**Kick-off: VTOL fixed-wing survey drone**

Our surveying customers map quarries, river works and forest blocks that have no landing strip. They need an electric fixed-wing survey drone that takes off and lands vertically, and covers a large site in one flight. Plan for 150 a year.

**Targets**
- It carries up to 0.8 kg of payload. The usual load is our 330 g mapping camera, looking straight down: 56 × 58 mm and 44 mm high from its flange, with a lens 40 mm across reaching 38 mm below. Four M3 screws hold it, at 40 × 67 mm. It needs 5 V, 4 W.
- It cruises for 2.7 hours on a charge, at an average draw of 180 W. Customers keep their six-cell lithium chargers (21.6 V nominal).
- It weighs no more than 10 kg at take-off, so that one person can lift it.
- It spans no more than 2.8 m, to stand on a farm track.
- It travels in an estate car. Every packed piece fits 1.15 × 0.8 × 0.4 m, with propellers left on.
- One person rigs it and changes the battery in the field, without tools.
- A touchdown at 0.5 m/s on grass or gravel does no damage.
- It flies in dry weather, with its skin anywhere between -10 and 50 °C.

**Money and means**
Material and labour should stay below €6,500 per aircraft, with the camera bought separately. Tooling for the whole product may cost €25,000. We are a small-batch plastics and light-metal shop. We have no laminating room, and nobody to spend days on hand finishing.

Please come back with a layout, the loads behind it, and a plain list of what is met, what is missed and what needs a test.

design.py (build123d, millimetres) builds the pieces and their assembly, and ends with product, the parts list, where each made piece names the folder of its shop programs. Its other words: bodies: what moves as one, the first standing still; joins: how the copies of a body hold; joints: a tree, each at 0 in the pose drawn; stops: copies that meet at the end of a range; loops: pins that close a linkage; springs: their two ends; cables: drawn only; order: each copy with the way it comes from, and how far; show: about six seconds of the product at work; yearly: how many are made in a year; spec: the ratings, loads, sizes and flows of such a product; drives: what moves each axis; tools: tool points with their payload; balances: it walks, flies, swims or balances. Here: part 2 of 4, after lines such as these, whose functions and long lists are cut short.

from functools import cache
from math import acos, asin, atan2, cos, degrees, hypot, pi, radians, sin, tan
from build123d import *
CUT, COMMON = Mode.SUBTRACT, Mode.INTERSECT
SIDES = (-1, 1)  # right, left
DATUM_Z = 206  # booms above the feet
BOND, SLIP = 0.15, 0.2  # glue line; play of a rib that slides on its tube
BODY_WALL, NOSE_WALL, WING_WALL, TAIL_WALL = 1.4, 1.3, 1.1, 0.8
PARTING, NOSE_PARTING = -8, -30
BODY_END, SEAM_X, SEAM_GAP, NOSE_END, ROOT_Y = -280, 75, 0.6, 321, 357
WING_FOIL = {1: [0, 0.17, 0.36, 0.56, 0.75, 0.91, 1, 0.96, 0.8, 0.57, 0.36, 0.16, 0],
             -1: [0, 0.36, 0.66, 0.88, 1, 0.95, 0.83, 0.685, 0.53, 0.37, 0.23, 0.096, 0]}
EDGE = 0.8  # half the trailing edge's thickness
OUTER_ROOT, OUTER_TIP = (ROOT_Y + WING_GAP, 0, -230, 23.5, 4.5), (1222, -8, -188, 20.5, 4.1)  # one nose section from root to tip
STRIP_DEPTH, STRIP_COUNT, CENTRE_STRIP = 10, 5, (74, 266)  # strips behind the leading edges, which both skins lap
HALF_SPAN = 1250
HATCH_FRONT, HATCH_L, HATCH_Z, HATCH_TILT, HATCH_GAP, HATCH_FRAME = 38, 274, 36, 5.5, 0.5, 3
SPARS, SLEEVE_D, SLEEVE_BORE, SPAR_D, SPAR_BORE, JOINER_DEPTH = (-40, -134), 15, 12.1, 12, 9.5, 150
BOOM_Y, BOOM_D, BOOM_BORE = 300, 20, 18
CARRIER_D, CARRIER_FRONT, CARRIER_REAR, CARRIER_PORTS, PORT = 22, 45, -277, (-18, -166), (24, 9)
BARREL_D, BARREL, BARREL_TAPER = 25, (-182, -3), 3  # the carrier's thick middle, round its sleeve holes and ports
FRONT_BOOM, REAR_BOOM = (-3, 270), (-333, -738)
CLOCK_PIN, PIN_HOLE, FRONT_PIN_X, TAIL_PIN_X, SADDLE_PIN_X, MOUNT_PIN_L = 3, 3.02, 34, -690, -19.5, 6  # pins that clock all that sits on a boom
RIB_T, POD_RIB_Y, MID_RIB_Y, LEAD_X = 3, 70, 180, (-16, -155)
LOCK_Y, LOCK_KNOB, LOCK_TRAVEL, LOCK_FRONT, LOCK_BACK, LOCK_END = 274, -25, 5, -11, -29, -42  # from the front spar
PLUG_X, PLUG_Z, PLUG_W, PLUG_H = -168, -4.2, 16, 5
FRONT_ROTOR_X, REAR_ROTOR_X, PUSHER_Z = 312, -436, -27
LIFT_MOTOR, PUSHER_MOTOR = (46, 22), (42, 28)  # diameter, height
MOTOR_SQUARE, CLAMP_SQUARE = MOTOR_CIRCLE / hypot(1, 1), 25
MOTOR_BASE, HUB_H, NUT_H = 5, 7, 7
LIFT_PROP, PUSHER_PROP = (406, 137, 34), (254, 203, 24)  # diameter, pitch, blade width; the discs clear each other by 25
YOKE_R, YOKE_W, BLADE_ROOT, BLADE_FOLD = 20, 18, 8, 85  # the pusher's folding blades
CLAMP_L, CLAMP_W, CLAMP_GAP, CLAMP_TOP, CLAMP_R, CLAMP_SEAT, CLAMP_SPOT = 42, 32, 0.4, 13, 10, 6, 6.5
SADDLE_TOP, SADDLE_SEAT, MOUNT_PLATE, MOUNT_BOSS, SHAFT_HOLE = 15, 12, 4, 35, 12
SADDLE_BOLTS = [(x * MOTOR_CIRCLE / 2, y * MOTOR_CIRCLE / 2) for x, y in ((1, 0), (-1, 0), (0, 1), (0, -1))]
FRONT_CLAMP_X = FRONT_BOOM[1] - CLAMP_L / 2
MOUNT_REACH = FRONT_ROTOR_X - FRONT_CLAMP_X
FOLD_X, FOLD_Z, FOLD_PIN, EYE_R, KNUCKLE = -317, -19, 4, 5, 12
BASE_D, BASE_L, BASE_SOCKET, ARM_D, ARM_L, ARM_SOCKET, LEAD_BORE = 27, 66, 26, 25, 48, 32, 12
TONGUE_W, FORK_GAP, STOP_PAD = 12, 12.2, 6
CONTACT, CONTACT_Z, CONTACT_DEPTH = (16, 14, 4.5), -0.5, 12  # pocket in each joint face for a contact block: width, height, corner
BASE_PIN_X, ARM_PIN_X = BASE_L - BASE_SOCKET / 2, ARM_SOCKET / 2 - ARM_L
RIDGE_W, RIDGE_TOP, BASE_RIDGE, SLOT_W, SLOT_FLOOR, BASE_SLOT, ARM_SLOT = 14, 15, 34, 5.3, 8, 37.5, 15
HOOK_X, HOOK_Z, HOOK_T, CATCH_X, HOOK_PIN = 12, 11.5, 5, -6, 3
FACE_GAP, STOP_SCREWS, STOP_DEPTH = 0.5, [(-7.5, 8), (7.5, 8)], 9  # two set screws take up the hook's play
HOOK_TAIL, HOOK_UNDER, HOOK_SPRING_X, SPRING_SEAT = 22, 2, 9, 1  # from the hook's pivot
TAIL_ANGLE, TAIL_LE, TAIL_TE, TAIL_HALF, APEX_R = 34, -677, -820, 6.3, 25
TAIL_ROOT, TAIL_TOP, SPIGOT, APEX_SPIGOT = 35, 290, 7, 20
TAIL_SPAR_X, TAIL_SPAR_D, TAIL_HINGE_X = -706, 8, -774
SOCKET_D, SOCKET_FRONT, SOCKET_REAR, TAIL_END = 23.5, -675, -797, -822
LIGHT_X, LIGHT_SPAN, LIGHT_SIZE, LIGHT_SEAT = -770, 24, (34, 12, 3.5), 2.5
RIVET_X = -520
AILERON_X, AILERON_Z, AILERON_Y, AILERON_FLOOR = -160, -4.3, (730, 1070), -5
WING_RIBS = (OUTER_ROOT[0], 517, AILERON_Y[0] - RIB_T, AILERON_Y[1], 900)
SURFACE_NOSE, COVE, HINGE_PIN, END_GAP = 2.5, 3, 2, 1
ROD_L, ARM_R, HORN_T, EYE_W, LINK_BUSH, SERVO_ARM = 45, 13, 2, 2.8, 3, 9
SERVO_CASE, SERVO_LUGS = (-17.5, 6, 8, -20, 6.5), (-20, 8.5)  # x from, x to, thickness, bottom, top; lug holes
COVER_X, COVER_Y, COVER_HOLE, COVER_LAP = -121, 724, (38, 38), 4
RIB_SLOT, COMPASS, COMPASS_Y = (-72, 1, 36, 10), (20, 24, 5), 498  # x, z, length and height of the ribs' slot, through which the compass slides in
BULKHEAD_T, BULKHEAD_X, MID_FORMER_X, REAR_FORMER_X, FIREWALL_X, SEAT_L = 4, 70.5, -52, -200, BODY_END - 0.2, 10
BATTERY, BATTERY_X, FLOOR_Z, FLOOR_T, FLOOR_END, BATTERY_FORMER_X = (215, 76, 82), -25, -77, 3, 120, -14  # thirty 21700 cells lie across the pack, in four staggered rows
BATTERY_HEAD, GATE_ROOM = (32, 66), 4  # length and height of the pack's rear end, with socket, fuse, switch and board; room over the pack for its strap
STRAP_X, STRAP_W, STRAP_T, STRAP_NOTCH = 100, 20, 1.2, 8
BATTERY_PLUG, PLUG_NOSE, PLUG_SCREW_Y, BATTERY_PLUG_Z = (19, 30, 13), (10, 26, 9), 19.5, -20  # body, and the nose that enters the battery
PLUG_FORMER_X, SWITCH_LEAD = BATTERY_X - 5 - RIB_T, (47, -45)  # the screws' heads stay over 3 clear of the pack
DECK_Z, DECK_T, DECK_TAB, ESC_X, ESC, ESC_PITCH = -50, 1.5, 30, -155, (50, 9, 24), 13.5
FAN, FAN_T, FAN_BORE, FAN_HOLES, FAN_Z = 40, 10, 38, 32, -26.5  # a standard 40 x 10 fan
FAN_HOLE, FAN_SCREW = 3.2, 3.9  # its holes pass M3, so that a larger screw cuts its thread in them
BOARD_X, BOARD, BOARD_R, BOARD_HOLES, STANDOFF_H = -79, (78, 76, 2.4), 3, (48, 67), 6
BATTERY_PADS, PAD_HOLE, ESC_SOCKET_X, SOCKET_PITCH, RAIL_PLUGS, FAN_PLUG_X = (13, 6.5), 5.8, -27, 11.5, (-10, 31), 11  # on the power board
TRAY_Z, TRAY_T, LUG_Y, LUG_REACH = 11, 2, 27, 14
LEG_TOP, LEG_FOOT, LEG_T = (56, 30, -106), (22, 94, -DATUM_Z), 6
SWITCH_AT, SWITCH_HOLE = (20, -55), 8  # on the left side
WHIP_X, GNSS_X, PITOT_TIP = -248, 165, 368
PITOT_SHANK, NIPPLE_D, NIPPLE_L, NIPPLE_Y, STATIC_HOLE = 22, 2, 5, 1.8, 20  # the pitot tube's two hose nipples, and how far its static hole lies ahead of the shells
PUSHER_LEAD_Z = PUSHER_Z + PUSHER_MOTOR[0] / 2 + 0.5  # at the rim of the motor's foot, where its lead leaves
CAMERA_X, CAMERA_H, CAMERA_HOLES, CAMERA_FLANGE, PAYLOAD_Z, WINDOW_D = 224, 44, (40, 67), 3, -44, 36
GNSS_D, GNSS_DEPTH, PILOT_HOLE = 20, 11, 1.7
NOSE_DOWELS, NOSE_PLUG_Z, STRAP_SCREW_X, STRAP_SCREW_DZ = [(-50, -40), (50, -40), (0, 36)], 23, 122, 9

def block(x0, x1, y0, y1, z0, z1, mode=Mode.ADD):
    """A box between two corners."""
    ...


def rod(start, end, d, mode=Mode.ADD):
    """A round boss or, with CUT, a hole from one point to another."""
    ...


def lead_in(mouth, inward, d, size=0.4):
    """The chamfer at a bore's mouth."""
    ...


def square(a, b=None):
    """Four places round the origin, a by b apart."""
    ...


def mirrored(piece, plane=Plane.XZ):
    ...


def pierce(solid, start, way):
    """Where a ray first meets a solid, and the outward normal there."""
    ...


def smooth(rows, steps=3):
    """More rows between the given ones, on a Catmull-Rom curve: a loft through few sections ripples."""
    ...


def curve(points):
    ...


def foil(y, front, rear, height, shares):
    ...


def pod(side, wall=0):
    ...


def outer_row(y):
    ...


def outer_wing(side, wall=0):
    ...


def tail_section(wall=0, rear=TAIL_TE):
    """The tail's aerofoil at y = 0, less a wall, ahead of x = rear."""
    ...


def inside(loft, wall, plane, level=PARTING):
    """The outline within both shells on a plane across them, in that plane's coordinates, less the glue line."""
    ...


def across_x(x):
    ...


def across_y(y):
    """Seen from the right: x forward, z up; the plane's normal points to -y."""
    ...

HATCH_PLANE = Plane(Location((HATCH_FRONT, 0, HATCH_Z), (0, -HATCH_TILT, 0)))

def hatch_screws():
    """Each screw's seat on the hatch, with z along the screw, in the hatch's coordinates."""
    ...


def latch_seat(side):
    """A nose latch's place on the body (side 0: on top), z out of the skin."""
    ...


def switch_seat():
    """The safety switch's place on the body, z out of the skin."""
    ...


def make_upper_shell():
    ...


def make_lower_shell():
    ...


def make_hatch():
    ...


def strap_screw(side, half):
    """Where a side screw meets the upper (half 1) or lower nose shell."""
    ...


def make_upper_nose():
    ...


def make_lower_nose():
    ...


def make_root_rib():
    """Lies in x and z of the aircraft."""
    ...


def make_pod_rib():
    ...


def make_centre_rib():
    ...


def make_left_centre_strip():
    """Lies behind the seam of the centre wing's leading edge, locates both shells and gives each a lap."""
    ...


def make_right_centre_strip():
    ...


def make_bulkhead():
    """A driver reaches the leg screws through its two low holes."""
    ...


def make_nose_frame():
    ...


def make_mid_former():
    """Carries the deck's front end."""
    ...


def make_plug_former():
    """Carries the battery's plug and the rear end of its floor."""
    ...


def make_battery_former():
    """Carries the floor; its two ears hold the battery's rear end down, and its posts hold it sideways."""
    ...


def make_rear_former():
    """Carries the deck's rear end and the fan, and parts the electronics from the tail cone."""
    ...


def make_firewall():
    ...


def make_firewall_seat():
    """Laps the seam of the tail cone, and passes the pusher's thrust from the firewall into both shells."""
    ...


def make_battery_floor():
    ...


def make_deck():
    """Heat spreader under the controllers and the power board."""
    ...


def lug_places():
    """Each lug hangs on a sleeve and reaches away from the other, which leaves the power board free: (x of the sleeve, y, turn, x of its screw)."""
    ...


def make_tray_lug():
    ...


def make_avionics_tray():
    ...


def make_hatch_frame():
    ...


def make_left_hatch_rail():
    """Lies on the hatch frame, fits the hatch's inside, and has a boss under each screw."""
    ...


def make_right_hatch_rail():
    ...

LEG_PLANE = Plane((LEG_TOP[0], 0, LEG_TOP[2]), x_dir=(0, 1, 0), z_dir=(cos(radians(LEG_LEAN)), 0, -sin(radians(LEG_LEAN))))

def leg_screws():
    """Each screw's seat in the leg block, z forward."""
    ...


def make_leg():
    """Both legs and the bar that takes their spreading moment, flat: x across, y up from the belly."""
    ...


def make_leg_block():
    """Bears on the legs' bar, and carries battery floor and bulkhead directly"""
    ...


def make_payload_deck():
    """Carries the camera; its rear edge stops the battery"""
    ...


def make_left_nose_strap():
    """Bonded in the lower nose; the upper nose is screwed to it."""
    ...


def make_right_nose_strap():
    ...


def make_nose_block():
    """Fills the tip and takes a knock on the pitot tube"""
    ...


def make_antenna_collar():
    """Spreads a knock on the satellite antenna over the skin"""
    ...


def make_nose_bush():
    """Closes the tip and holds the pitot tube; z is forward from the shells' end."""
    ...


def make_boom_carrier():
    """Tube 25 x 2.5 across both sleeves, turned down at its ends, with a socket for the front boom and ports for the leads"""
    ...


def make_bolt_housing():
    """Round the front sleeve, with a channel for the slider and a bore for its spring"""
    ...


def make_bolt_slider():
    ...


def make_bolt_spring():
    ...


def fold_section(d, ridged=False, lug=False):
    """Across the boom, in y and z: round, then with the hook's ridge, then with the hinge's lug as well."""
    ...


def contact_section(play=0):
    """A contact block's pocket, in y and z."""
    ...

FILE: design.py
def fold_half(way, d, length, socket, socket_d, ridge_length, slot):
    """What base (way 1) and arm (-1) share: a sleeve with a hinge eye below and a slotted ridge above. Called inside the piece's builder."""
    for section, reach in ((fold_section(d), length), (fold_section(d, True), ridge_length), (fold_section(d, True, True), KNUCKLE)):
        extrude(Plane.YZ * section, reach, dir=(way, 0, 0))
    rod((0, -d / 2, FOLD_Z), (0, d / 2, FOLD_Z), 2 * EYE_R)
    rod((0, 0, 0), (way * length, 0, 0), LEAD_BORE, CUT)
    rod((way * (length - socket), 0, 0), (way * length, 0, 0), socket_d + 2 * BOND, CUT)
    lead_in((way * length, 0, 0), (-way, 0, 0), socket_d + 2 * BOND)
    extrude(Plane.YZ * contact_section(), CONTACT_DEPTH, dir=(way, 0, 0), mode=CUT)
    clock = BASE_PIN_X if way > 0 else ARM_PIN_X
    rod((clock, -d, 0), (clock, d, 0), PIN_HOLE, CUT)
    with BuildSketch(Plane.XY.offset(SLOT_FLOOR)) as groove:
        SlotOverall(2 * slot, SLOT_W)
    extrude(groove.sketch, RIDGE_TOP, mode=CUT)
    rod((0, -d, FOLD_Z), (0, d, FOLD_Z), FOLD_PIN + (0.02 if way > 0 else 0.07), CUT)
    pin = HOOK_X if way > 0 else CATCH_X
    rod((pin, -d, HOOK_Z), (pin, d, HOOK_Z), HOOK_PIN + 0.02, CUT)


def make_fold_base():
    """The fork. After half a turn the arm's tongue lies on the pad in its slot."""
    with BuildPart() as base:
        fold_half(1, BASE_D, BASE_L, BASE_SOCKET, CARRIER_D, BASE_RIDGE, BASE_SLOT)
        block(-EYE_R, KNUCKLE, -FORK_GAP / 2, FORK_GAP / 2, -30, FOLD_Z + EYE_R, CUT)
        block(0, FACE_GAP, -BASE_D, BASE_D, FOLD_Z + EYE_R, RIDGE_TOP, CUT)
        for y, z in STOP_SCREWS:
            rod((0, y, z), (STOP_DEPTH, y, z), 3, CUT)  # M3
            rod((0, y, z), (STOP_DEPTH + 1, y, z), 2.5, CUT)
        with BuildSketch(Plane.XY.offset(-BASE_D / 2)):
            RectangleRounded(2 * STOP_PAD, FORK_GAP, 2)
        extrude(amount=-1, mode=CUT)
        rod((HOOK_X + HOOK_SPRING_X, 0, SLOT_FLOOR - SPRING_SEAT), (HOOK_X + HOOK_SPRING_X, 0, SLOT_FLOOR), 5, CUT)
    return base.part


def make_fold_arm():
    with BuildPart() as arm:
        fold_half(-1, ARM_D, ARM_L, ARM_SOCKET, BOOM_D, KNUCKLE, ARM_SLOT)
        for s in SIDES:
            block(-KNUCKLE, EYE_R, s * TONGUE_W / 2, s * ARM_D, -30, -ARM_D / 2, CUT)
    return arm.part


def make_hook():
    """Flat, about its pivot: it lies on the catch pin, and its sloped nose rides over the pin as the boom closes."""
    catch, r = CATCH_X - HOOK_X, HOOK_PIN / 2
    with BuildPart() as hook:
        with BuildSketch():
            Polygon((catch - r, r), (catch - r, -2), (catch - r - 1.5, -2), (catch - r - 5.5, 2.5), (catch - r - 5.5, 4), (catch, 5), (HOOK_TAIL - 8, 5), (HOOK_TAIL - 4, 7),
                    (HOOK_TAIL, 7), (HOOK_TAIL, HOOK_UNDER), (4, HOOK_UNDER), (2, 0), (-2, 0), (-4, r), align=None)
            Circle(3.2)
            Circle(HOOK_PIN / 2 + 0.05, mode=CUT)
        extrude(amount=HOOK_T)
    return hook.part


def boom_groove(front=CLAMP_L):
    """The half-round seat of a clamp, along x. Called inside the piece's builder."""
    rod((-CLAMP_L, 0, 0), (front, 0, 0), BOOM_D, CUT)


def make_clamp_cap():
    """Over the boom, whose axis is the x axis."""
    with BuildPart() as cap:
        block(-CLAMP_L / 2, CLAMP_L / 2, -CLAMP_W / 2, CLAMP_W / 2, CLAMP_GAP, CLAMP_TOP)
        fillet(cap.edges().filter_by(Axis.X).group_by(Axis.Z)[-1], CLAMP_R)
        boom_groove()
        for x, y in square(CLAMP_SQUARE):
            rod((x, y, 0), (x, y, CLAMP_TOP), 3.4, CUT)
            with BuildSketch(Plane.XY.offset(CLAMP_SEAT)):
                SlotCenterPoint((x, 1.5 * y), (x, y), CLAMP_SPOT)
            extrude(amount=CLAMP_TOP, mode=CUT)
    return cap.part


def make_motor_saddle():
    """Carries a rear motor on its flange, and is clamped to the boom by a cap."""
    with BuildPart() as saddle:
        rod((0, 0, CLAMP_GAP), (0, 0, SADDLE_TOP), LIFT_MOTOR[0])
        for s in SIDES:
            block(-30, 30, s * CLAMP_W / 2, s * 30, 0, SADDLE_SEAT, CUT)
        boom_groove()
        rod((0, 0, 0), (0, 0, SADDLE_TOP), SHAFT_HOLE, CUT)
        for x, y in SADDLE_BOLTS:
            rod((x, y, 0), (x, y, SADDLE_TOP), 3.4, CUT)
        with BuildSketch():
            for x, y in SADDLE_BOLTS:
                with Locations((x, y)):
                    Circle(CLAMP_SPOT / 2)
                if y:
                    SlotCenterPoint((x, 1.5 * y), (x, y), CLAMP_SPOT)
        extrude(amount=SADDLE_SEAT, mode=CUT)
        rod((SADDLE_PIN_X, 0, 0), (SADDLE_PIN_X, 0, SADDLE_TOP), PIN_HOLE, CUT)
        for x, y in square(CLAMP_SQUARE):
            rod((x, y, 0), (x, y, SADDLE_TOP), 3, CUT)  # M3
    return saddle.part


def mount_outline():
    with BuildSketch() as plan:
        with Locations((-CLAMP_L / 2, 0)):
            Rectangle(MOUNT_REACH + CLAMP_L / 2, CLAMP_W, align=(Align.MIN, Align.CENTER))
        with Locations((MOUNT_REACH, 0)):
            Circle(LIFT_MOTOR[0] / 2)
        fillet(plan.vertices().group_by(Axis.X)[1], 8)
    return plan.sketch


def make_front_mount():
    """A cradle under the boom's end, with a plate ahead of it for the motor."""
    with BuildPart() as mount:
        block(-CLAMP_L / 2, MOUNT_BOSS, -CLAMP_W / 2, CLAMP_W / 2, -CLAMP_GAP - MOUNT_PLATE - CLAMP_R, -CLAMP_GAP)
        fillet(mount.edges().filter_by(Axis.X).group_by(Axis.Z)[0], CLAMP_R)
        with BuildSketch(Plane.XY.offset(-CLAMP_GAP)):
            add(mount_outline())
            with Locations((MOUNT_REACH, 0)):
                Circle(SHAFT_HOLE / 2, mode=CUT)
                with Locations(*square(MOTOR_SQUARE)):
                    Circle(1.7, mode=CUT)
        extrude(amount=-MOUNT_PLATE)
        boom_groove(CLAMP_L / 2)
        add(Solid.make_sphere(BOOM_D / 2, Plane((CLAMP_L / 2, 0, 0), z_dir=(1, 0, 0))), mode=CUT)
        for x, y in square(CLAMP_SQUARE):
            rod((x, y, 0), (x, y, -20), 3, CUT)  # M3
        rod((0, 0, 0), (0, 0, -20), PIN_HOLE, CUT)
    return mount.part


# ---------------------------------------------------------------- tail
def panel(side):
    """A tail panel's frame: x forward, y along its span; z points outward on the right and inward on the left."""
    return Location((0, side * BOOM_Y, 0), (90 + side * (90 - TAIL_ANGLE), 0, 0))


HORN_SPAN = TAIL_ROOT + END_GAP
SERVO_SPAN = TAIL_ROOT + SPIGOT
TAIL_WEB_X = TAIL_HINGE_X + COVE + 0.5


def spigot_section():
    return tail_section(TAIL_WALL + BOND, TAIL_WEB_X)


@cache
def make_right_tail_root():
    """Socket for the boom, and the panel's root with the servo's pocket and the light's seat."""
    servo = TAIL_HINGE_X + ROD_L
    with BuildPart() as root:
        add(Solid.extrude(tail_section().moved(Pos(0, 9)), (0, TAIL_ROOT - 9, 0)))
        add(Solid.extrude(spigot_section().moved(Pos(0, TAIL_ROOT)), (0, SPIGOT, 0)))
        rod((SOCKET_REAR, 0, 0), (SOCKET_FRONT, 0, 0), SOCKET_D)
        block(TAIL_TE - 1, SOCKET_REAR, 0, SOCKET_D / 2 + 0.3, -10, 10, CUT)
        rod((SOCKET_REAR, 0, 0), (SOCKET_FRONT, 0, 0), BOOM_D + 0.3, CUT)
        add(tube(BOOM_D + 1, BOOM_BORE - 1, 4).moved(Pos(REAR_BOOM[1] - BOND) * Rot(0, -90, 0)))  # the boom's shoulder
        upright = Vector(0, sin(radians(TAIL_ANGLE)), cos(radians(TAIL_ANGLE))) * SOCKET_D
        rod(Vector(TAIL_PIN_X, 0, 0) - upright, Vector(TAIL_PIN_X, 0, 0) + upright, CLOCK_PIN + 0.1, CUT)
        lead_in((SOCKET_FRONT, 0, 0), (-1, 0, 0), BOOM_D + 0.3)
        rod((TAIL_SPAR_X, 13, 0), (TAIL_SPAR_X, SERVO_SPAN, 0), TAIL_SPAR_D + 0.3, CUT)
        rod((TAIL_HINGE_X, TAIL_ROOT - 8, 0), (TAIL_HINGE_X, TAIL_ROOT, 0), HINGE_PIN + 0.3, CUT)
        block(servo + SERVO_CASE[0] - 0.3, servo + SERVO_CASE[1] + 0.3, TAIL_ROOT - 0.5, SERVO_SPAN, -10, 10, CUT)
        block(servo + SERVO_CASE[0] - 0.3, servo + 8, SERVO_SPAN - SERVO_ARM - 3.5, TAIL_ROOT, -10, 3.5, CUT)
        for x in SERVO_LUGS:
            rod((servo + x, SERVO_SPAN, 0), (servo + x, TAIL_ROOT, 0), PILOT_HOLE, CUT)
        rod((REAR_BOOM[1] - 16, 0, 0), (REAR_BOOM[1] - 4, TAIL_ROOT - 4, 0), 6, CUT)  # servo lead
        rod((REAR_BOOM[1] - 12, 4, 0), (LIGHT_X + 8, LIGHT_SPAN - 2, LIGHT_SEAT), 3.5, CUT)  # the light's lead
        with Locations((LIGHT_X, LIGHT_SPAN, LIGHT_SEAT)):
            Box(LIGHT_SIZE[0] + 0.4, LIGHT_SIZE[1] + 0.4, 10, align=(Align.CENTER, Align.CENTER, Align.MIN), mode=CUT)
    return root.part


def make_left_tail_root():
    return mirrored(make_right_tail_root(), Plane.XY)


def make_tail_apex():
    """Joins the panels in a round crown; hollow, with a spigot for each panel's skins."""
    angle = radians(TAIL_ANGLE)
    straight = BOOM_Y / cos(angle) - APEX_R * tan(angle)
    crown = Axis((0, 0, BOOM_Y * tan(angle) - APEX_R / cos(angle)), (-1, 0, 0))

    def sweep_of(section, start):
        bend = Solid.revolve(section.moved(panel(-1) * Pos(0, straight)), 2 * TAIL_ANGLE, crown)
        leg = Solid.extrude(section.moved(Pos(0, start)), (0, straight - start, 0))
        return [bend, leg.moved(panel(-1)), leg.moved(panel(1))]

    with BuildPart() as apex:
        add(sweep_of(tail_section(), TAIL_TOP))
        add(sweep_of(tail_section(1.2, TAIL_HINGE_X - 20), TAIL_TOP + 10), mode=CUT)
        for s in SIDES:
            add(Solid.extrude(spigot_section().moved(Pos(0, TAIL_TOP)), (0, -APEX_SPIGOT, 0)).moved(panel(s)))
            for x, d, y0, y1 in ((TAIL_SPAR_X, TAIL_SPAR_D, -APEX_SPIGOT, 11), (TAIL_HINGE_X, HINGE_PIN, 0, 8)):
                rod((panel(s) * Pos(x, TAIL_TOP + y0)).position, (panel(s) * Pos(x, TAIL_TOP + y1)).position, d + 0.3, CUT)
    return apex.part


def make_tail_cap():
    """Closes the socket; the aircraft stands on its bevel."""
    length = SOCKET_REAR - TAIL_END
    with BuildPart() as cap:
        with BuildSketch(Plane.XZ):
            Polygon((0, 0), (SOCKET_D / 2, 0), (SOCKET_D / 2 - 0.5, 12), (7, length), (0, length), align=None)
            Polygon((0, -8), (BOOM_D / 2 - 0.5, -8), (BOOM_D / 2, -7.5), (BOOM_D / 2, 0), (0, 0), align=None)
            Polygon((0, -8), (8, -8), (8, 6), (0, 16), align=None, mode=CUT)
        revolve(axis=Axis.Z)
        split(bisect_by=Plane((-SOCKET_D / 2, 0, 6), z_dir=(-cos(radians(26)), 0, sin(radians(26)))), keep=Keep.BOTTOM)
    return cap.part


TAIL_BAY = TAIL_TOP - APEX_SPIGOT - SERVO_SPAN - 2 * BOND
SPAR_WEB_X = TAIL_SPAR_X - TAIL_SPAR_D / 2 - 0.02


def tail_web(x):
    """Stands between the skins, as high as they are apart at x."""
    with BuildPart() as web:
        Box(TAIL_BAY, tail_section(TAIL_WALL + 0.02, x).edges().sort_by(Axis.X)[0].length, RIB_T, align=(Align.CENTER, Align.CENTER, Align.MIN))
    return web.part


def make_tail_web():
    """Closes the skins ahead of the ruddervator"""
    return tail_web(TAIL_WEB_X)


def make_tail_spar_web():
    """Lies along the spar and passes the skins' air load into it"""
    return tail_web(SPAR_WEB_X)


def make_tail_strip():
    """Closes the leading edge: both skins are bonded on it"""
    with BuildPart() as strip:
        extrude(tail_section(TAIL_WALL + BOND, TAIL_LE - STRIP_DEPTH), TAIL_BAY, dir=(0, 1, 0))
    return strip.part


RUDDER_L, RUDDER_HALF = TAIL_TOP - END_GAP - HORN_SPAN - HORN_T, 4.2
RUDDER_WEDGE = degrees(atan2(RUDDER_HALF - EDGE, TAIL_HINGE_X - TAIL_TE))


def make_ruddervator():
    """Hinged on the y axis, and turned so that one face lies flat."""
    chord = TAIL_HINGE_X - TAIL_TE
    with BuildPart() as surface:
        with BuildSketch(Plane.XZ):
            Polygon((SURFACE_NOSE, 0), (0, RUDDER_HALF), (-chord, EDGE), (-chord, -EDGE), (0, -RUDDER_HALF), align=None, rotation=RUDDER_WEDGE)
        extrude(amount=-RUDDER_L)
        for end, inward in ((0, 1), (RUDDER_L, -1)):
            rod((0, end, 0), (0, end + inward * 9, 0), HINGE_PIN + 0.1, CUT)
    return surface.part


def make_horn():
    """Bonded to a control surface's end, round its hinge pin"""
    with BuildPart() as horn:
        with BuildSketch() as side:
            Polygon((SURFACE_NOSE, 0.5), (0, 3.6), (-22, 1.6), (-22, -2), (-10, -3.6), (-3, -ARM_R - 2.8), (2.8, -ARM_R - 2.8), (2.8, 1.8 - ARM_R), (-1, -7), align=None)
            fillet(side.vertices(), 1)
            Circle(HINGE_PIN / 2 + 0.05, mode=CUT)
            with Locations((0, -ARM_R)):
                Circle(1, mode=CUT)  # M2
        extrude(amount=HORN_T)
    return horn.part


# ---------------------------------------------------------------- outer wings
def wing_rib(index):
    """Lies in x and z. 0: the root, 1: at the joiner's end, 2: servo rib, 3: beyond the aileron, 4: ahead of it. Spar and joiner are bonded in the root rib and slide in the others."""
    y = WING_RIBS[index]
    servo = AILERON_X + ROD_L
    with BuildPart() as rib:
        with BuildSketch():
            add(inside(outer_wing, WING_WALL, across_y(y + RIB_T)))
            with Locations((outer_row(y)[2] + 24 if index < 4 else AILERON_X + COVE + 0.3 + RIB_T + BOND, 0)):
                Rectangle(60, 40, align=(Align.MAX, Align.CENTER), mode=CUT)
            if index:
                with Locations((outer_row(y + RIB_T)[1] - STRIP_DEPTH - BOND, 0)):
                    Rectangle(30, 40, align=(Align.MIN, Align.CENTER), mode=CUT)
            with Locations(*[(x, 0) for x in SPARS[:2 if index < 2 else 1]]):
                Circle((SPAR_D + (SLIP if index else 0.1)) / 2, mode=CUT)
            with Locations(RIB_SLOT[:2]):
                SlotOverall(*RIB_SLOT[2:], mode=CUT)
            if index == 0:
                with Locations((PLUG_X, PLUG_Z)):
                    Rectangle(PLUG_W + 0.2, PLUG_H + 0.2, mode=CUT)
            if index == 1:
                with Locations((LEAD_X[1], -3)):
                    Circle(3, mode=CUT)
            if index in (2, 3):
                with Locations((AILERON_X, AILERON_Z)):
                    Circle(HINGE_PIN / 2 + 0.1, mode=CUT)
            if index == 2:
                with Locations((servo + SERVO_CASE[0] - 0.1, AILERON_Z + 5)):
                    Rectangle(SERVO_CASE[1] - SERVO_CASE[0] + 0.2, 30, align=(Align.MIN, Align.MAX), mode=CUT)
                with Locations(*[(servo + x, AILERON_Z) for x in SERVO_LUGS]):
                    Circle(1, mode=CUT)  # M2
        extrude(amount=RIB_T)
    return rib.part


def make_wing_root_rib():
    return wing_rib(0)


def make_joiner_rib():
    return wing_rib(1)


def make_servo_rib():
    return wing_rib(2)


def make_outer_rib():
    return wing_rib(3)


def make_aileron_rib():
    return wing_rib(4)


STRIP_FROM = WING_RIBS[0] + RIB_T + 0.3
STRIP_PITCH = (OUTER_TIP[0] - SPIGOT - STRIP_FROM) / STRIP_COUNT
WING_SWEEP = degrees(atan2(OUTER_ROOT[1] - OUTER_TIP[1], OUTER_TIP[0] - OUTER_ROOT[0]))


def make_wing_strip():
    """One length of the strip that both skins lap at the leading edge, which is x = 0."""
    y = (OUTER_ROOT[0] + OUTER_TIP[0]) / 2
    with BuildPart() as strip:
        with BuildSketch(Plane.XZ):
            add(inside(outer_wing, WING_WALL, across_y(y)).moved(Pos(-outer_row(y)[1], 0)))
            Rectangle(2 * STRIP_DEPTH, 40, align=(Align.CENTER, Align.MAX), mode=COMMON)
        extrude(amount=(STRIP_PITCH - 0.3) / 2, both=True)
    return strip.part


def make_compass_tongue():
    """Slides into the left wing through the slots of its first two ribs, and holds the compass 200 from the nearest power lead."""
    with BuildPart() as tongue:
        with BuildSketch():
            RectangleRounded(RIB_SLOT[2] - RIB_SLOT[3] - 2, WING_RIBS[1] + 3 * RIB_T - WING_RIBS[0], 3, align=(Align.CENTER, Align.MIN))
            with Locations((0, 60)):
                SlotOverall(100, 12, rotation=90, mode=CUT)
        extrude(amount=RIB_T)
    return tongue.part


def skin_z(side, x, y, wall=0):
    return pierce(outer_wing(side, wall), (x, y, side * 50), (0, 0, -side))[0].Z


def make_aileron_web():
    """Closes the skins ahead of the aileron; lies in y and z."""
    x, (y0, y1) = AILERON_X + COVE + 0.3, (AILERON_Y[0] + BOND, AILERON_Y[1] - BOND)
    with BuildPart() as web:
        with BuildSketch():
            Polygon(*[(y, skin_z(side, x, y, WING_WALL + BOND)) for y, side in ((y0, -1), (y1, -1), (y1, 1), (y0, 1))], align=None)
        extrude(amount=RIB_T)
    return web.part


@cache
def make_left_aileron():
    """Hinged on the y axis."""
    ends = (AILERON_Y[0] + END_GAP + HORN_T, AILERON_Y[1] - END_GAP)
    with BuildPart() as surface:
        for y in ends:
            rear, top = outer_row(y)[2] - AILERON_X, skin_z(1, AILERON_X, y) - AILERON_Z
            with BuildSketch(across_y(y - ends[0])):
                Polygon((SURFACE_NOSE, 0), (0, top), (rear, AILERON_FLOOR + 2), (rear, AILERON_FLOOR), (0, AILERON_FLOOR), align=None)
        loft(ruled=True)
        for end, inward in ((0, 1), (ends[1] - ends[0], -1)):
            rod((0, end, 0), (0, end + inward * 9, 0), HINGE_PIN + 0.1, CUT)
    return surface.part


def make_right_aileron():
    return mirrored(make_left_aileron())


def whole_foil(y, front, rear, up, down):
    upper, lower = ([(x, y, PARTING + side * h) for x, _, h in foil(y, front, rear, height, WING_FOIL[side])] for side, height in ((1, up), (-1, down)))
    return Wire([curve(upper), Edge.make_line(upper[-1], lower[-1]), curve(lower)])


@cache
def make_left_wing_tip():
    y, front, rear, up, down = OUTER_TIP
    with BuildPart() as tip:
        rows = [(y + BOND + (HALF_SPAN - y - BOND) * sin(a), front - 62 * (1 - cos(a)), rear + 12 * (1 - cos(a)), up * cos(a), down * cos(a))
                for a in (radians(12.5 * k) for k in range(7))]
        rows = [(y + BOND + (r[0] - y - BOND) / sin(radians(75)), *r[1:]) for r in rows]
        add(Solid.make_loft([whole_foil(*row) for row in rows]))
        with BuildSketch(across_y(y + BOND)):
            add(inside(outer_wing, WING_WALL, across_y(y)))
            with Locations((-150, 0)):
                Rectangle(60, 40, align=(Align.MAX, Align.CENTER), mode=CUT)
        extrude(amount=SPIGOT)
        block(-115, -28, y - SPIGOT, y + 12, -8, 1, CUT)
    return tip.part


def make_right_wing_tip():
    return mirrored(make_left_wing_tip())


def make_servo_cover():
    with BuildPart() as cover:
        with BuildSketch():
            RectangleRounded(COVER_HOLE[0] + 2 * COVER_LAP, COVER_HOLE[1] + 2 * COVER_LAP, 6)
            with Locations((AILERON_X + ROD_L - COVER_X, WING_RIBS[2] + SERVO_ARM - COVER_Y - 0.5)):
                RectangleRounded(18, 9, 2, mode=CUT)
        extrude(amount=0.5)
    return cover.part


def make_power_board():
    with BuildPart() as board:
        with BuildSketch():
            RectangleRounded(*BOARD[:2], BOARD_R)
            with Locations(*square(*BOARD_HOLES)):
                Circle(1.6, mode=CUT)
            with Locations(*[(BATTERY_PADS[0], s * BATTERY_PADS[1]) for s in SIDES]):
                Circle(PAD_HOLE / 2, mode=CUT)  # 16 mm2 leads
        extrude(amount=BOARD[2])
    return board.part


# ---------------------------------------------------------------- bought units
def tube(d, bore, length, holes=()):
    """Along z from 0; the ends of long ones have a lead-in. holes: (from, to, diameter)."""
    with BuildPart() as piece:
        rod((0, 0, 0), (0, 0, length), d)
        if length > 100:
            chamfer(piece.edges().filter_by(GeomType.CIRCLE), 0.4)
        if bore:
            rod((0, 0, 0), (0, 0, length), bore, CUT)
        for hole in holes:
            rod(*hole, CUT)
    return piece.part


def unit(length, width, height, r=1.5):
    """A cased unit standing on z = 0."""
    with BuildPart() as case:
        with BuildSketch():
            RectangleRounded(length, width, r)
        extrude(amount=height)
    return case.part


def screw(d, length, head="cap"):
    """Its head bears on z = 0."""
    across, high = {"cap": (1.7 * d + 0.4, d), "button": (5.7, 1.65), "pan": (1.9 * d, 0.8 * d)}[head]
    with BuildPart() as piece:
        rod((0, 0, 0), (0, 0, high), across)
        fillet(piece.edges().sort_by(Axis.Z)[-1], 0.3 if head == "cap" else 0.7 * high)
        rod((0, 0, -length), (0, 0, 0), d)
        with BuildSketch(Plane.XY.offset(high)):
            if head == "pan":
                Rectangle(2.2, 0.5)
                Rectangle(0.5, 2.2)
            else:
                RegularPolygon((d - 0.5) / 2 if head == "cap" else 1, 6, major_radius=False)
        extrude(amount=-0.55 * high, mode=CUT)
    return piece.part


def set_screw(length):
    """M3; its socket is on z = 0."""
    with BuildPart() as piece:
        rod((0, 0, -length), (0, 0, 0), 3)
        with BuildSketch():
            RegularPolygon(0.75, 6, major_radius=False)
        extrude(amount=-2, mode=CUT)
    return piece.part


def dowel(d, length):
    with BuildPart() as pin:
        rod((0, 0, 0), (0, 0, length), d)
        chamfer(pin.edges().filter_by(GeomType.CIRCLE), d / 10)
    return pin.part


def make_motor_base(d, height, outlet=False):
    """Foot and bearing tube of an outrunner; outlet: with the notch in its rim, at +x, where the lead leaves."""
    with BuildPart() as base:
        rod((0, 0, 0), (0, 0, MOTOR_BASE), d)
        chamfer(base.edges().sort_by(Axis.Z)[0], 1)
        rod((0, 0, 0), (0, 0, height - 4), 14)
        rod((0, 0, 0), (0, 0, height), 11, CUT)
        for x, y in square(MOTOR_SQUARE):
            rod((x, y, 0), (x, y, MOTOR_BASE), 3, CUT)
        if outlet:
            block(d / 2 - 6, d, -3.5, 3.5, 0, MOTOR_BASE - 1, CUT)
    return base.part


def make_winding(d, height):
    """Twelve wound teeth."""
    with BuildPart() as stator:
        with BuildSketch(Plane.XY.offset(MOTOR_BASE + 1.5)):
            Circle(10)
            with PolarLocations(d / 4 + 2.5, 12):
                Rectangle(d / 2 - 12.6, 4.6)
            Circle(7, mode=CUT)
        extrude(amount=height - MOTOR_BASE - 6)
    return stator.part


def make_bell(d, height):
    """Vented bell with fourteen magnets, shaft, retaining ring and M6 stud."""
    with BuildPart() as bell:
        rod((0, 0, MOTOR_BASE + 0.6), (0, 0, height), d)
        chamfer(bell.edges().sort_by(Axis.Z)[-1], 1.2)
        with BuildSketch(Plane.XY.offset(MOTOR_BASE)):
            Circle(d / 2 - 1.4)
            with PolarLocations(d / 2 - 2.2, 14):
                Rectangle(2, 6, mode=CUT)
        extrude(amount=height - MOTOR_BASE - 3, mode=CUT)
        with Locations((0, 0, height)), PolarLocations(d / 2 - 7.5, 6):
            Hole(3.2, 3)
        rod((0, 0, 0.5), (0, 0, height), 4.95)
        rod((0, 0, 0.5), (0, 0, 1.4), 7)
        rod((0, 0, height - 3.9), (0, 0, height), 7)
        rod((0, 0, height), (0, 0, height + HUB_H + NUT_H), 6)
    return bell.part


def blade(diameter, pitch, width, hand=1, root=0):
    """Along x, from the radius root. Turned anticlockwise about z, it pulls along z (hand 1) or pushes against it (-1)."""
    sections = []
    for share, chord, thick in smooth([(0.035, 0.35, 4), (0.17, 0.7, 3.4), (0.31, 0.96, 2.9), (0.45, 1, 2.5), (0.59, 0.89, 2.1), (0.73, 0.73, 1.8), (0.87, 0.53, 1.4), (1, 0.22, 1)], 2):
        r = root + share * (diameter / 2 - root)
        angle = radians(hand * (degrees(atan2(pitch, 2 * pi * r)) ** -4 + (0.4 * r) ** -4) ** -0.25)
        sections.append(Wire.make_ellipse(chord * width / 2, thick / 2, Plane((r, 0, HUB_H / 2), x_dir=(0, cos(angle), sin(angle)), z_dir=(1, 0, 0))))
    return Solid.make_loft(sections)


def make_propeller():
    """Two blades along x; it turns anticlockwise about z and pulls along it."""
    one = blade(*LIFT_PROP)
    with BuildPart() as propeller:
        rod((0, 0, 0), (0, 0, HUB_H), 22)
        add(one)
        add(one.rotate(Axis.Z, 180))
        rod((0, 0, 0), (0, 0, HUB_H), 6.2, CUT)
    return propeller.part


def make_yoke():
    """The pusher's hub, with a fork and a pin for each blade."""
    with BuildPart() as yoke:
        rod((0, 0, 0), (0, 0, HUB_H), 22)
        block(-YOKE_R - 3.5, YOKE_R + 3.5, -YOKE_W / 2, YOKE_W / 2, 0, HUB_H)
        for s in SIDES:
            block(s * (YOKE_R - 4), s * 2 * YOKE_R, -BLADE_ROOT / 2 - 0.1, BLADE_ROOT / 2 + 0.1, 0, HUB_H, CUT)
            rod((s * YOKE_R, -YOKE_W / 2 - 1.5, HUB_H / 2), (s * YOKE_R, YOKE_W / 2 + 1.5, HUB_H / 2), 3)
        rod((0, 0, 0), (0, 0, HUB_H), 6.2, CUT)
    return yoke.part


def make_pusher_blade():
    """The motor's z points aft, so the blade is left-handed: it pushes the aircraft forward."""
    with BuildPart() as piece:
        rod((YOKE_R, -BLADE_ROOT / 2, HUB_H / 2), (YOKE_R, BLADE_ROOT / 2, HUB_H / 2), HUB_H)
        block(YOKE_R, YOKE_R + 9, -BLADE_ROOT / 2, BLADE_ROOT / 2, 0.8, HUB_H - 0.8)
        add(blade(*PUSHER_PROP, hand=-1, root=YOKE_R + 3))
        rod((YOKE_R, -BLADE_ROOT, HUB_H / 2), (YOKE_R, BLADE_ROOT, HUB_H / 2), 3.1, CUT)
    return piece.part


def make_propeller_nut():
    with BuildPart() as nut:
        with BuildSketch():
            RegularPolygon(5.5, 6, major_radius=False)
        extrude(amount=NUT_H)
        rod((0, 0, 0), (0, 0, 2), 15)
        rod((0, 0, 0), (0, 0, NUT_H), 6, CUT)
    return nut.part


def make_servo():
    """The output turns about z; the lugs bear on z = 0."""
    x0, x1, thick, bottom, top = SERVO_CASE
    with BuildPart() as case:
        block(x0, x1, -thick / 2, thick / 2, bottom, top)
        block(SERVO_LUGS[0] - 2.2, SERVO_LUGS[1] + 2.2, -thick / 2 + 1, thick / 2 - 1, -1.5, 0)
        for x in SERVO_LUGS:
            rod((x, 0, -2), (x, 0, 0), 2.4, CUT)
        rod((0, 0, top - 5), (0, 0, top), 4.06, CUT)
    return case.part


def make_servo_arm():
    with BuildPart() as arm:
        with BuildSketch(Plane.XY.offset(SERVO_ARM)):
            Circle(3)
            SlotCenterPoint((0, -ARM_R / 2), (0, 0), 4.6)
            with Locations((0, -ARM_R)):
                Circle(1, mode=CUT)
        extrude(amount=2.5)
        rod((0, 0, SERVO_CASE[4] - 4.9), (0, 0, SERVO_ARM), 4)
    return arm.part


def make_pushrod():
    with BuildPart() as link:
        rod((0, 0, 0), (-ROD_L, 0, 0), 2)
        for x, inward in ((0, -1), (-ROD_L, 1)):
            rod((x, 0, -EYE_W / 2), (x, 0, EYE_W / 2), 5)
            rod((x, 0, 0), (x + inward * 11, 0, 0), EYE_W - 0.1)
            rod((x, 0, -2), (x, 0, 2), LINK_BUSH + 0.08, CUT)
    return link.part


def make_socket():
    """Its mouth is on z = 0 and looks along z."""
    with BuildPart() as socket:
        block(-PLUG_W / 2, PLUG_W / 2, -PLUG_H / 2, PLUG_H / 2, -10, 0)
        block(-6.6, 6.6, -1.4, 1.4, -6, 0, CUT)
    return socket.part


def make_plug():
    with BuildPart() as plug:
        block(-PLUG_W / 2, PLUG_W / 2, -PLUG_H / 2, PLUG_H / 2, 0, 8)
        block(-6.45, 6.45, -1.25, 1.25, -5, 0)
    return plug.part


# The fold's contacts stand in the plane in which the tail swings: y, thickness, z from, z to. Three for the motor, three for servo and light
FOLD_BLADES = [(y, 1, -6, -0.5) for y in (-4.5, 0, 4.5)] + [(y, 0.6, 2, 4) for y in (-3, 0, 3)]


def make_fold_socket():
    """The live half, sunk in the fold base."""
    with BuildPart() as socket:
        extrude(across_x(FACE_GAP) * contact_section(0.1), CONTACT_DEPTH - FACE_GAP, dir=(1, 0, 0))
        for y, thick, low, high in FOLD_BLADES:
            block(0, 7, y - thick / 2 - 0.15, y + thick / 2 + 0.15, low - 0.2, high + 1.2, CUT)
    return socket.part


def make_fold_plug():
    with BuildPart() as plug:
        extrude(Plane.YZ * contact_section(0.1), CONTACT_DEPTH, dir=(-1, 0, 0))
        for y, thick, low, high in FOLD_BLADES:
            block(0, 6, y - thick / 2, y + thick / 2, low, high)
    return plug.part


def make_battery():
    """Its rear face, with the sunk socket, is on x = 0; its low rear end slides under the former's ears."""
    length, width, height = PLUG_NOSE
    with BuildPart() as pack:
        add(unit(*BATTERY, 6).moved(Pos(BATTERY[0] / 2, 0)))
        block(0, BATTERY_HEAD[0], -BATTERY[1], BATTERY[1], BATTERY_HEAD[1], BATTERY[2], CUT)
        with Locations((0, 0, BATTERY_PLUG_Z - FLOOR_Z - FLOOR_T)):
            Box(2 * length + 1, width + 0.4, height + 0.4, mode=CUT)
    return pack.part

def make_battery_plug():
    """Its shoulder, on x = 0, stops the battery; its flange lies behind the former."""
    length, width, height = BATTERY_PLUG
    flange = PLUG_FORMER_X - BATTERY_X
    with BuildPart() as plug:
        Box(*PLUG_NOSE, align=(Align.MIN, Align.CENTER, Align.CENTER))
        chamfer(plug.edges().group_by(Axis.X)[-1], 1.5)
        block(-length, 0, -width / 2, width / 2, -height / 2, height / 2)
        block(flange - 6, flange, -PLUG_SCREW_Y - 4, PLUG_SCREW_Y + 4, -height / 2, height / 2)
        for s in SIDES:
            rod((flange, s * PLUG_SCREW_Y, 0), (flange - 6, s * PLUG_SCREW_Y, 0), 3, CUT)
    return plug.part


def make_fan():
    """Blows toward -z; frame and impeller as one piece"""
    with BuildPart() as fan:
        add(unit(FAN, FAN, FAN_T, 3))
        rod((0, 0, 0), (0, 0, FAN_T), FAN_BORE, CUT)
        rod((0, 0, 0), (0, 0, FAN_T - 1), 18)
        block(-FAN / 2, FAN / 2, -1, 1, 0, 1.5)
        for k in range(7):
            add(Box(11, 9, 0.8, mode=Mode.PRIVATE).moved(Rot(0, 0, k * 360 / 7) * Pos(12.5, 0, 5.5) * Rot(35, 0, 0)))
        for x, y in square(FAN_HOLES):
            rod((x, y, 0), (x, y, FAN_T), FAN_HOLE, CUT)
    return fan.part


def make_camera():
    """Stands on its flange at z = 0 and looks down."""
    with BuildPart() as camera:
        add(unit(56, 58, CAMERA_H, 4))
        add(unit(CAMERA_HOLES[0] + 9, CAMERA_HOLES[1] + 9, CAMERA_FLANGE, 4))
        rod((0, 0, 0), (0, 0, -38), 40)
        rod((0, 0, -36), (0, 0, -38), 30, CUT)
        for x, y in square(*CAMERA_HOLES):
            rod((x, y, 0), (x, y, CAMERA_FLANGE), 3.4, CUT)
    return camera.part


def make_safety_switch():
    """Its bezel lies on z = 0."""
    with BuildPart() as switch:
        rod((0, 0, 0), (0, 0, 1.2), SWITCH_HOLE + 3)
        chamfer(switch.edges().sort_by(Axis.Z)[-1], 0.6)
        rod((0, 0, -14), (0, 0, 0), SWITCH_HOLE - 0.2)
    return switch.part


def make_port_grommet():
    """Lines a port in the carrier's wall at +y."""
    with BuildPart() as grommet:
        with BuildSketch(Plane.XZ):
            SlotOverall(PORT[0] - 0.1, PORT[1] - 0.1)
            SlotOverall(PORT[0] - 1.7, PORT[1] - 1.7, mode=CUT)
        extrude(amount=-BARREL_D)
        rod((-PORT[0], 0, 0), (PORT[0], 0, 0), BARREL_D + 1.6, COMMON)
        rod((-PORT[0], 0, 0), (PORT[0], 0, 0), BOOM_D - 1, CUT)
    return grommet.part


def make_whip():
    """Stands on its SMA nut at z = 0."""
    with BuildPart() as whip:
        with BuildSketch():
            RegularPolygon(4.5, 6, major_radius=False)
        extrude(amount=5)
        rod((0, 0, -7), (0, 0, 0), 6.35)
        rod((0, 0, 8.5), (9, 0, 8.5), 5.5)  # the knuckle of its elbow
        with Locations((0, 0, 5)):
            Cone(3.2, 2.4, 42, align=(Align.CENTER, Align.CENTER, Align.MIN))
    return whip.part


def make_pitot():
    """The tip leads to the right nipple, and the static hole to the left one."""
    foot = -PITOT_SHANK - NIPPLE_L
    with BuildPart() as pitot:
        rod((0, 0, -PITOT_SHANK), (0, 0, 10), 6)
        rod((0, 0, 4), (0, 0, PITOT_TIP - NOSE_END), 8)
        chamfer(pitot.edges().sort_by(Axis.Z)[-1], 2)
        for s, end in zip(SIDES, (0, STATIC_HOLE)):
            rod((0, s * NIPPLE_Y, foot), (0, s * NIPPLE_Y, 0), NIPPLE_D)
            rod((0, s * NIPPLE_Y, foot), (0, s * NIPPLE_Y, end + 1), 1, CUT)
            rod((0, s * NIPPLE_Y, end), (0, s * NIPPLE_Y + 2.3, end), 0.8, CUT)  # to the tip's bore, or out through the wall
        rod((0, 0, -1), (0, 0, 50), 1.6, CUT)
    return pitot.part


def make_battery_strap():
    """Round the battery, and through the floor's notches; z = 0 is the floor's underside."""
    half, top = BATTERY[1] / 2, BATTERY[2] + FLOOR_T
    right = [(half - STRAP_NOTCH, 0), (half, FLOOR_T), (half, top)]
    with BuildPart() as strap:
        with BuildSketch(Plane.YZ):
            held = Polygon(*right, *[(-y, z) for y, z in right[::-1]], align=None, mode=Mode.PRIVATE)
            offset(held, STRAP_T, mode=Mode.ADD)
            add(held, mode=CUT)
        extrude(amount=STRAP_W / 2, both=True)
    return strap.part


def make_rivet():
    with BuildPart() as rivet:
        rod((0, 0, 0), (0, 0, 2), 6)
        fillet(rivet.edges().sort_by(Axis.Z)[-1], 1.5)
        rod((0, 0, -2), (0, 0, 0), 3)
    return rivet.part


# ---------------------------------------------------------------- places
AIR = Pos(0, 0, DATUM_Z)
ALONG_X, BACKWARD, OVER = Rot(0, 90, 0), Rot(0, -90, 0), Rot(180, 0, 0)
SPAR_FROM = ROOT_Y - JOINER_DEPTH
SPAR_TO = (OUTER_TIP[0] - SPIGOT - 4, WING_RIBS[1] + RIB_T + 2)  # the skins shrink by 2.3 in 30 K
ROTORS = {"front right": (FRONT_ROTOR_X, -BOOM_Y, -CLAMP_GAP), "front left": (FRONT_ROTOR_X, BOOM_Y, -CLAMP_GAP),
          "rear right": (REAR_ROTOR_X, -BOOM_Y, SADDLE_TOP), "rear left": (REAR_ROTOR_X, BOOM_Y, SADDLE_TOP)}
MOTORS = [AIR * Pos(*place) for place in ROTORS.values()]
MOTOR_FEET = MOTORS[:2] + [motor * Rot(0, 0, 45) for motor in MOTORS[2:]]
PUSHER = AIR * Pos(FIREWALL_X, 0, PUSHER_Z) * BACKWARD
TRAY_TOP, DECK_TOP, BOARD_Z = TRAY_Z + TRAY_T, DECK_Z + DECK_T, DECK_Z + STANDOFF_H
BATTERY_Z, PAYLOAD_TOP = FLOOR_Z + FLOOR_T, PAYLOAD_Z + RIB_T
AUTOPILOT_X, RADIO_X, RECEIVER_X, AIRSPEED_X = -87, -4, -140, 268
FAN_PLACE = AIR * Pos(REAR_FORMER_X + RIB_T, 0, FAN_Z) * ALONG_X
LATCHES = (-1, 1, 0)  # right, left, top
TONGUE_Z = RIB_SLOT[1] - RIB_SLOT[3] / 2 + 0.05
MOTOR_LEAD_X, MOTOR_LEAD_ANGLE = -397, 28  # where and how steeply a rear motor's lead leaves the boom


def at(x=0, y=0, z=0):
    return AIR * Pos(x, y, z)


def outward(side):
    """Turns z to point along the span."""
    return Rot(-90 * side, 0, 0)


def rib_place(side, y):
    """A rib whose inner face is at y."""
    return AIR * across_y(y + RIB_T if side > 0 else -y).location


def fold(side, x=0, y=0, z=0):
    return at(FOLD_X + x, side * BOOM_Y + y, z)


def lock(side, x=0):
    return at(SPARS[0] + x, side * LOCK_Y)


def tail(side, x=0, span=0, out=0):
    """A place in a tail panel; out is the height above its chord, on the outer side."""
    return AIR * panel(side) * Pos(x, span, -side * out)


def span_way(side):
    return Vector(0, -side * cos(radians(TAIL_ANGLE)), sin(radians(TAIL_ANGLE)))


# Right and left aileron, right and left ruddervator: the servo's frame, and the side (y of that frame) that arm and horn point to
SERVOS = [(at(AILERON_X + ROD_L, s * WING_RIBS[2], AILERON_Z) * outward(s), s) for s in SIDES] + [(tail(s, TAIL_HINGE_X + ROD_L, SERVO_SPAN) * Rot(90, 0, 0), s) for s in SIDES]
EYE_Z = SERVO_ARM - 0.1 - EYE_W / 2
HORN_Z = SERVO_ARM - 0.2 - EYE_W - HORN_T


def cover_place(side):
    point, normal = pierce(outer_wing(-1), (COVER_X, COVER_Y, -50), (0, 0, 1))
    point, normal = (Vector(v.X, side * v.Y, v.Z) for v in (point + normal * (0.1 + 0.25), normal))
    return AIR * Plane(point, x_dir=Vector(1, 0, 0) - normal * normal.X, z_dir=normal * -side).location * Pos(0, 0, -0.25)


def motor_lead(side):
    """On the hole in a rear boom, z pointing out along it."""
    return at(MOTOR_LEAD_X, side * BOOM_Y, (BOOM_D + BOOM_BORE) / 4) * Rot(0, MOTOR_LEAD_ANGLE - 90, 0)


def rear_boom(side):
    return at(REAR_BOOM[0], side * BOOM_Y) * BACKWARD * Rot(0, 0, 180)


# Each carrier's lined ports: x, and 1 for the outer wall or -1 for the inner
LINED_PORTS = [(CARRIER_PORTS[0], -1), (CARRIER_PORTS[1], -1), (CARRIER_PORTS[1], 1)]


def left_latch_place():
    seat = latch_seat(-1)
    origin, ahead, out = (Vector(v.X, -v.Y, v.Z) for v in (seat.origin, seat.x_dir, seat.z_dir))
    return Plane(origin, x_dir=ahead, z_dir=out).location


def wing_strip(side, k):
    y = STRIP_FROM + STRIP_PITCH * (k + 0.5)
    return at(outer_row(y)[1], side * y) * Rot(0, 0, side * WING_SWEEP)


def pusher_blade(k):
    return PUSHER * Pos(0, 0, PUSHER_MOTOR[1]) * Rot(0, 0, 180 * k - 90)


def crown(loft, x):
    return pierce(loft, (x, 0, 100), (0, 0, -1))[0].Z


if __name__ == "__main__":
    def copies(piece, places):
        return [place * piece for place in places]

    def both(place):
        return [place(s) for s in SIDES]

    m3x6, m3x8, m2x5, tapping = screw(3, 6, "button"), screw(3, 8), screw(2, 5), screw(2.2, 6.5, "pan")
    socket, plug, nut, bearing = make_socket(), make_plug(), make_propeller_nut(), tube(11, 5, 5)
    lift_top, pusher_top = Pos(0, 0, LIFT_MOTOR[1]), Pos(0, 0, PUSHER_MOTOR[1])
    bolts, propeller, boom_pin = square(CLAMP_SQUARE), make_propeller(), dowel(CLOCK_PIN, 22)
    caps = both(lambda s: at(FRONT_CLAMP_X, s * BOOM_Y)) + both(lambda s: at(REAR_ROTOR_X, s * BOOM_Y) * OVER)
    sleeve_holes = [((0, 0, ROOT_Y + s * LOCK_Y), (-9, 0, ROOT_Y + s * LOCK_Y), 3.3) for s in SIDES]
    spar_hole = ((0, 0, LOCK_Y - SPAR_FROM), (-9, 0, LOCK_Y - SPAR_FROM), 3.5)
    lead_hole = [(rear_boom(1).inverse() * motor_lead(1) * Pos(0, 0, z)).position for z in (-14, 14)]
    # Along a boom from its root; its x points down
    rear_boom_holes = [(*lead_hole, 7), ((0, 0, REAR_BOOM[0] - RIVET_X), (11, 0, REAR_BOOM[0] - RIVET_X), 3)]
    rear_boom_holes += [((x0, y0, REAR_BOOM[0] - x), (x1, y1, REAR_BOOM[0] - x), PIN_HOLE)
                        for x, x0, y0, x1, y1 in ((FOLD_X + ARM_PIN_X, 0, -11, 0, 11), (REAR_ROTOR_X + SADDLE_PIN_X, 0, 0, -11, 0), (TAIL_PIN_X, -11, 0, 11, 0))]
    front_boom_holes = [((x0, y0, x - FRONT_BOOM[0]), (x1, y1, x - FRONT_BOOM[0]), PIN_HOLE) for x, x0, y0, x1, y1 in ((FRONT_PIN_X, 0, -11, 0, 11), (FRONT_CLAMP_X, 0, 0, 11, 0))]

    assembly = Compound(children=[
        AIR * make_lower_shell(),  # Lower shell-1
        AIR * make_upper_shell(),  # Upper shell-1
        AIR * HATCH_PLANE.location * make_hatch(),  # Hatch-1
        AIR * HATCH_PLANE.location * Pos(0, 0, -HATCH_FRAME) * make_hatch_frame(),  # Hatch frame-1
        AIR * HATCH_PLANE.location * make_right_hatch_rail(),  # Right hatch rail-1
        AIR * HATCH_PLANE.location * make_left_hatch_rail(),  # Left hatch rail-1
        *copies(tapping, [AIR * HATCH_PLANE.location * seat * Pos(0, 0, 0.02) for seat in hatch_screws()]),  # Hatch screw
        AIR * across_x(BULKHEAD_X).location * make_bulkhead(),  # Bulkhead-1
        AIR * across_x(MID_FORMER_X).location * make_mid_former(),  # Mid former-1
        AIR * across_x(PLUG_FORMER_X).location * make_plug_former(),  # Plug former-1
        AIR * across_x(BATTERY_FORMER_X).location * make_battery_former(),  # Battery former-1
        AIR * across_x(REAR_FORMER_X).location * make_rear_former(),  # Rear former-1
        AIR * across_x(FIREWALL_X).location * make_firewall(),  # Firewall-1
        AIR * make_firewall_seat(),  # Firewall seat-1
        AIR * make_right_centre_strip(),  # Right centre strip-1
        AIR * make_left_centre_strip(),  # Left centre strip-1
        at(FIREWALL_X, 0, PUSHER_LEAD_Z) * ALONG_X * tube(6.4, 5.1, RIB_T + 1),  # Firewall grommet-1
        at(z=FLOOR_Z) * make_battery_floor(),  # Battery floor-1
        AIR * make_leg_block(),  # Leg block-1
        AIR * LEG_PLANE.location * Pos(0, 0, -LEG_T / 2) * make_leg(),  # Leg-1
        *copies(screw(3, 8, "button"), [AIR * seat.location for seat in leg_screws()]),  # Leg screw
        at(0, -ROOT_Y) * outward(1) * Pos(SPARS[0]) * tube(SLEEVE_D, SLEEVE_BORE, 2 * ROOT_Y, sleeve_holes),  # Front sleeve-1
        at(0, -ROOT_Y) * outward(1) * Pos(SPARS[1]) * tube(SLEEVE_D, SLEEVE_BORE, 2 * ROOT_Y),  # Rear sleeve-1
        *copies(make_root_rib(), both(lambda s: rib_place(s, ROOT_Y - RIB_T))),  # Root rib
        *copies(make_pod_rib(), both(lambda s: rib_place(s, POD_RIB_Y))),  # Pod rib
        *copies(make_centre_rib(), both(lambda s: rib_place(s, MID_RIB_Y))),  # Centre rib
        *copies(make_boom_carrier(), both(lambda s: at(y=s * BOOM_Y))),  # Boom carrier
        *copies(make_port_grommet(), [at(x, s * BOOM_Y) * Rot(0, 0, 90 - 90 * s * wall) for s in SIDES for x, wall in LINED_PORTS]),  # Port grommet
        *copies(make_bolt_housing(), both(lock)),  # Bolt housing
        *copies(make_bolt_slider(), both(lock)),  # Bolt slider
        *copies(dowel(3, 16), both(lambda s: lock(s, LOCK_FRONT - 7.5) * ALONG_X)),  # Wing bolt
        *copies(make_bolt_spring(), both(lambda s: lock(s, LOCK_END) * ALONG_X)),  # Bolt spring
        *copies(socket, both(lambda s: at(PLUG_X, s * ROOT_Y, PLUG_Z) * outward(s))),  # Wing socket
        AIR * Plane((SEAM_X, 0, NOSE_PLUG_Z), x_dir=(0, 1, 0), z_dir=(1, 0, 0)).location * socket,  # Nose socket-1
        *copies(make_tray_lug(), [at(x, y) * Rot(0, 0, turn) for x, y, turn, _ in lug_places()]),  # Tray lug
        *copies(tube(4, 3, -4), [at(x, y, TRAY_Z) for _, y, _, x in lug_places()]),  # Insert
        at(z=TRAY_Z) * make_avionics_tray(),  # Avionics tray-1
        *copies(m3x6, [at(x, y, TRAY_TOP) for _, y, _, x in lug_places()]),  # Tray screw
        at(AUTOPILOT_X, 0, TRAY_TOP) * unit(56, 38, 3),  # Damping pad-1
        at(AUTOPILOT_X, 0, TRAY_TOP + 3) * unit(58, 39, 16, 3),  # Autopilot-1
        at(RADIO_X, 0, TRAY_TOP) * unit(28, 53, 11),  # Data radio-1
        at(RECEIVER_X, 0, TRAY_TOP) * unit(16, 30, 7),  # Receiver-1
        AIR * switch_seat().location * Pos(0, 0, 0.05) * make_safety_switch(),  # Safety switch-1
        at(WHIP_X, 0, crown(pod(1), WHIP_X + 5)) * make_whip(),  # Whip antenna-1
        at(z=DECK_Z) * make_deck(),  # Deck-1
        *copies(tube(4.2, 3, STANDOFF_H), [at(BOARD_X + x, y, DECK_Z) for x, y in square(*BOARD_HOLES)]),  # Standoff
        at(BOARD_X, 0, BOARD_Z) * make_power_board(),  # Power board-1
        *copies(m3x6, [at(BOARD_X + x, y, BOARD_Z + BOARD[2]) for x, y in square(*BOARD_HOLES)]),  # Board screw
        *copies(unit(*ESC), [at(ESC_X, k * ESC_PITCH, DECK_TOP) for k in range(-2, 3)]),  # Motor controller
        FAN_PLACE * make_fan(),  # Fan-1
        *copies(screw(FAN_SCREW, 9.5, "pan"), [FAN_PLACE * Pos(x, y, -RIB_T) * OVER for x, y in square(FAN_HOLES)]),  # Fan screw
        at(BATTERY_X, 0, BATTERY_Z) * make_battery(),  # Battery-1
        at(BATTERY_X, 0, BATTERY_PLUG_Z) * make_battery_plug(),  # Battery plug-1
        *copies(screw(3, 8, "button"), both(lambda s: at(PLUG_FORMER_X + RIB_T, s * PLUG_SCREW_Y, BATTERY_PLUG_Z) * ALONG_X)),  # Plug screw
        at(STRAP_X, 0, FLOOR_Z) * make_battery_strap(),  # Battery strap-1
        AIR * make_lower_nose(),  # Lower nose-1
        AIR * make_upper_nose(),  # Upper nose-1
        AIR * across_x(SEAM_X + SEAM_GAP).location * make_nose_frame(),  # Nose frame-1
        *copies(dowel(4, 12), [at(SEAM_X + SEAM_GAP + BULKHEAD_T, y, z) * BACKWARD for y, z in NOSE_DOWELS]),  # Nose dowel
        AIR * Plane((SEAM_X + SEAM_GAP, 0, NOSE_PLUG_Z), x_dir=(0, 1, 0), z_dir=(1, 0, 0)).location * plug,  # Nose plug-1
        AIR * make_right_nose_strap(),  # Right nose strap-1
        AIR * make_left_nose_strap(),  # Left nose strap-1
        *copies(tapping, [at(*strap_screw(s, half)) * outward(s) * Pos(0, 0, 0.25) for s in SIDES for half in SIDES]),  # Nose screw
        AIR * make_nose_block(),  # Nose block-1
        at(NOSE_END + BOND, 0, NOSE_PARTING) * ALONG_X * make_nose_bush(),  # Nose bush-1
        at(NOSE_END + BOND, 0, NOSE_PARTING) * ALONG_X * make_pitot(),  # Pitot tube-1
        at(z=PAYLOAD_Z) * make_payload_deck(),  # Payload deck-1
        at(CAMERA_X, 0, PAYLOAD_TOP) * make_camera(),  # Camera-1
        *copies(m3x6, [at(CAMERA_X + x, y, PAYLOAD_TOP + CAMERA_FLANGE) for x, y in square(*CAMERA_HOLES)]),  # Camera screw
        at(AIRSPEED_X, 0, PAYLOAD_TOP) * unit(24, 20, 12),  # Airspeed sensor-1
        AIR * make_antenna_collar(),  # Antenna collar-1
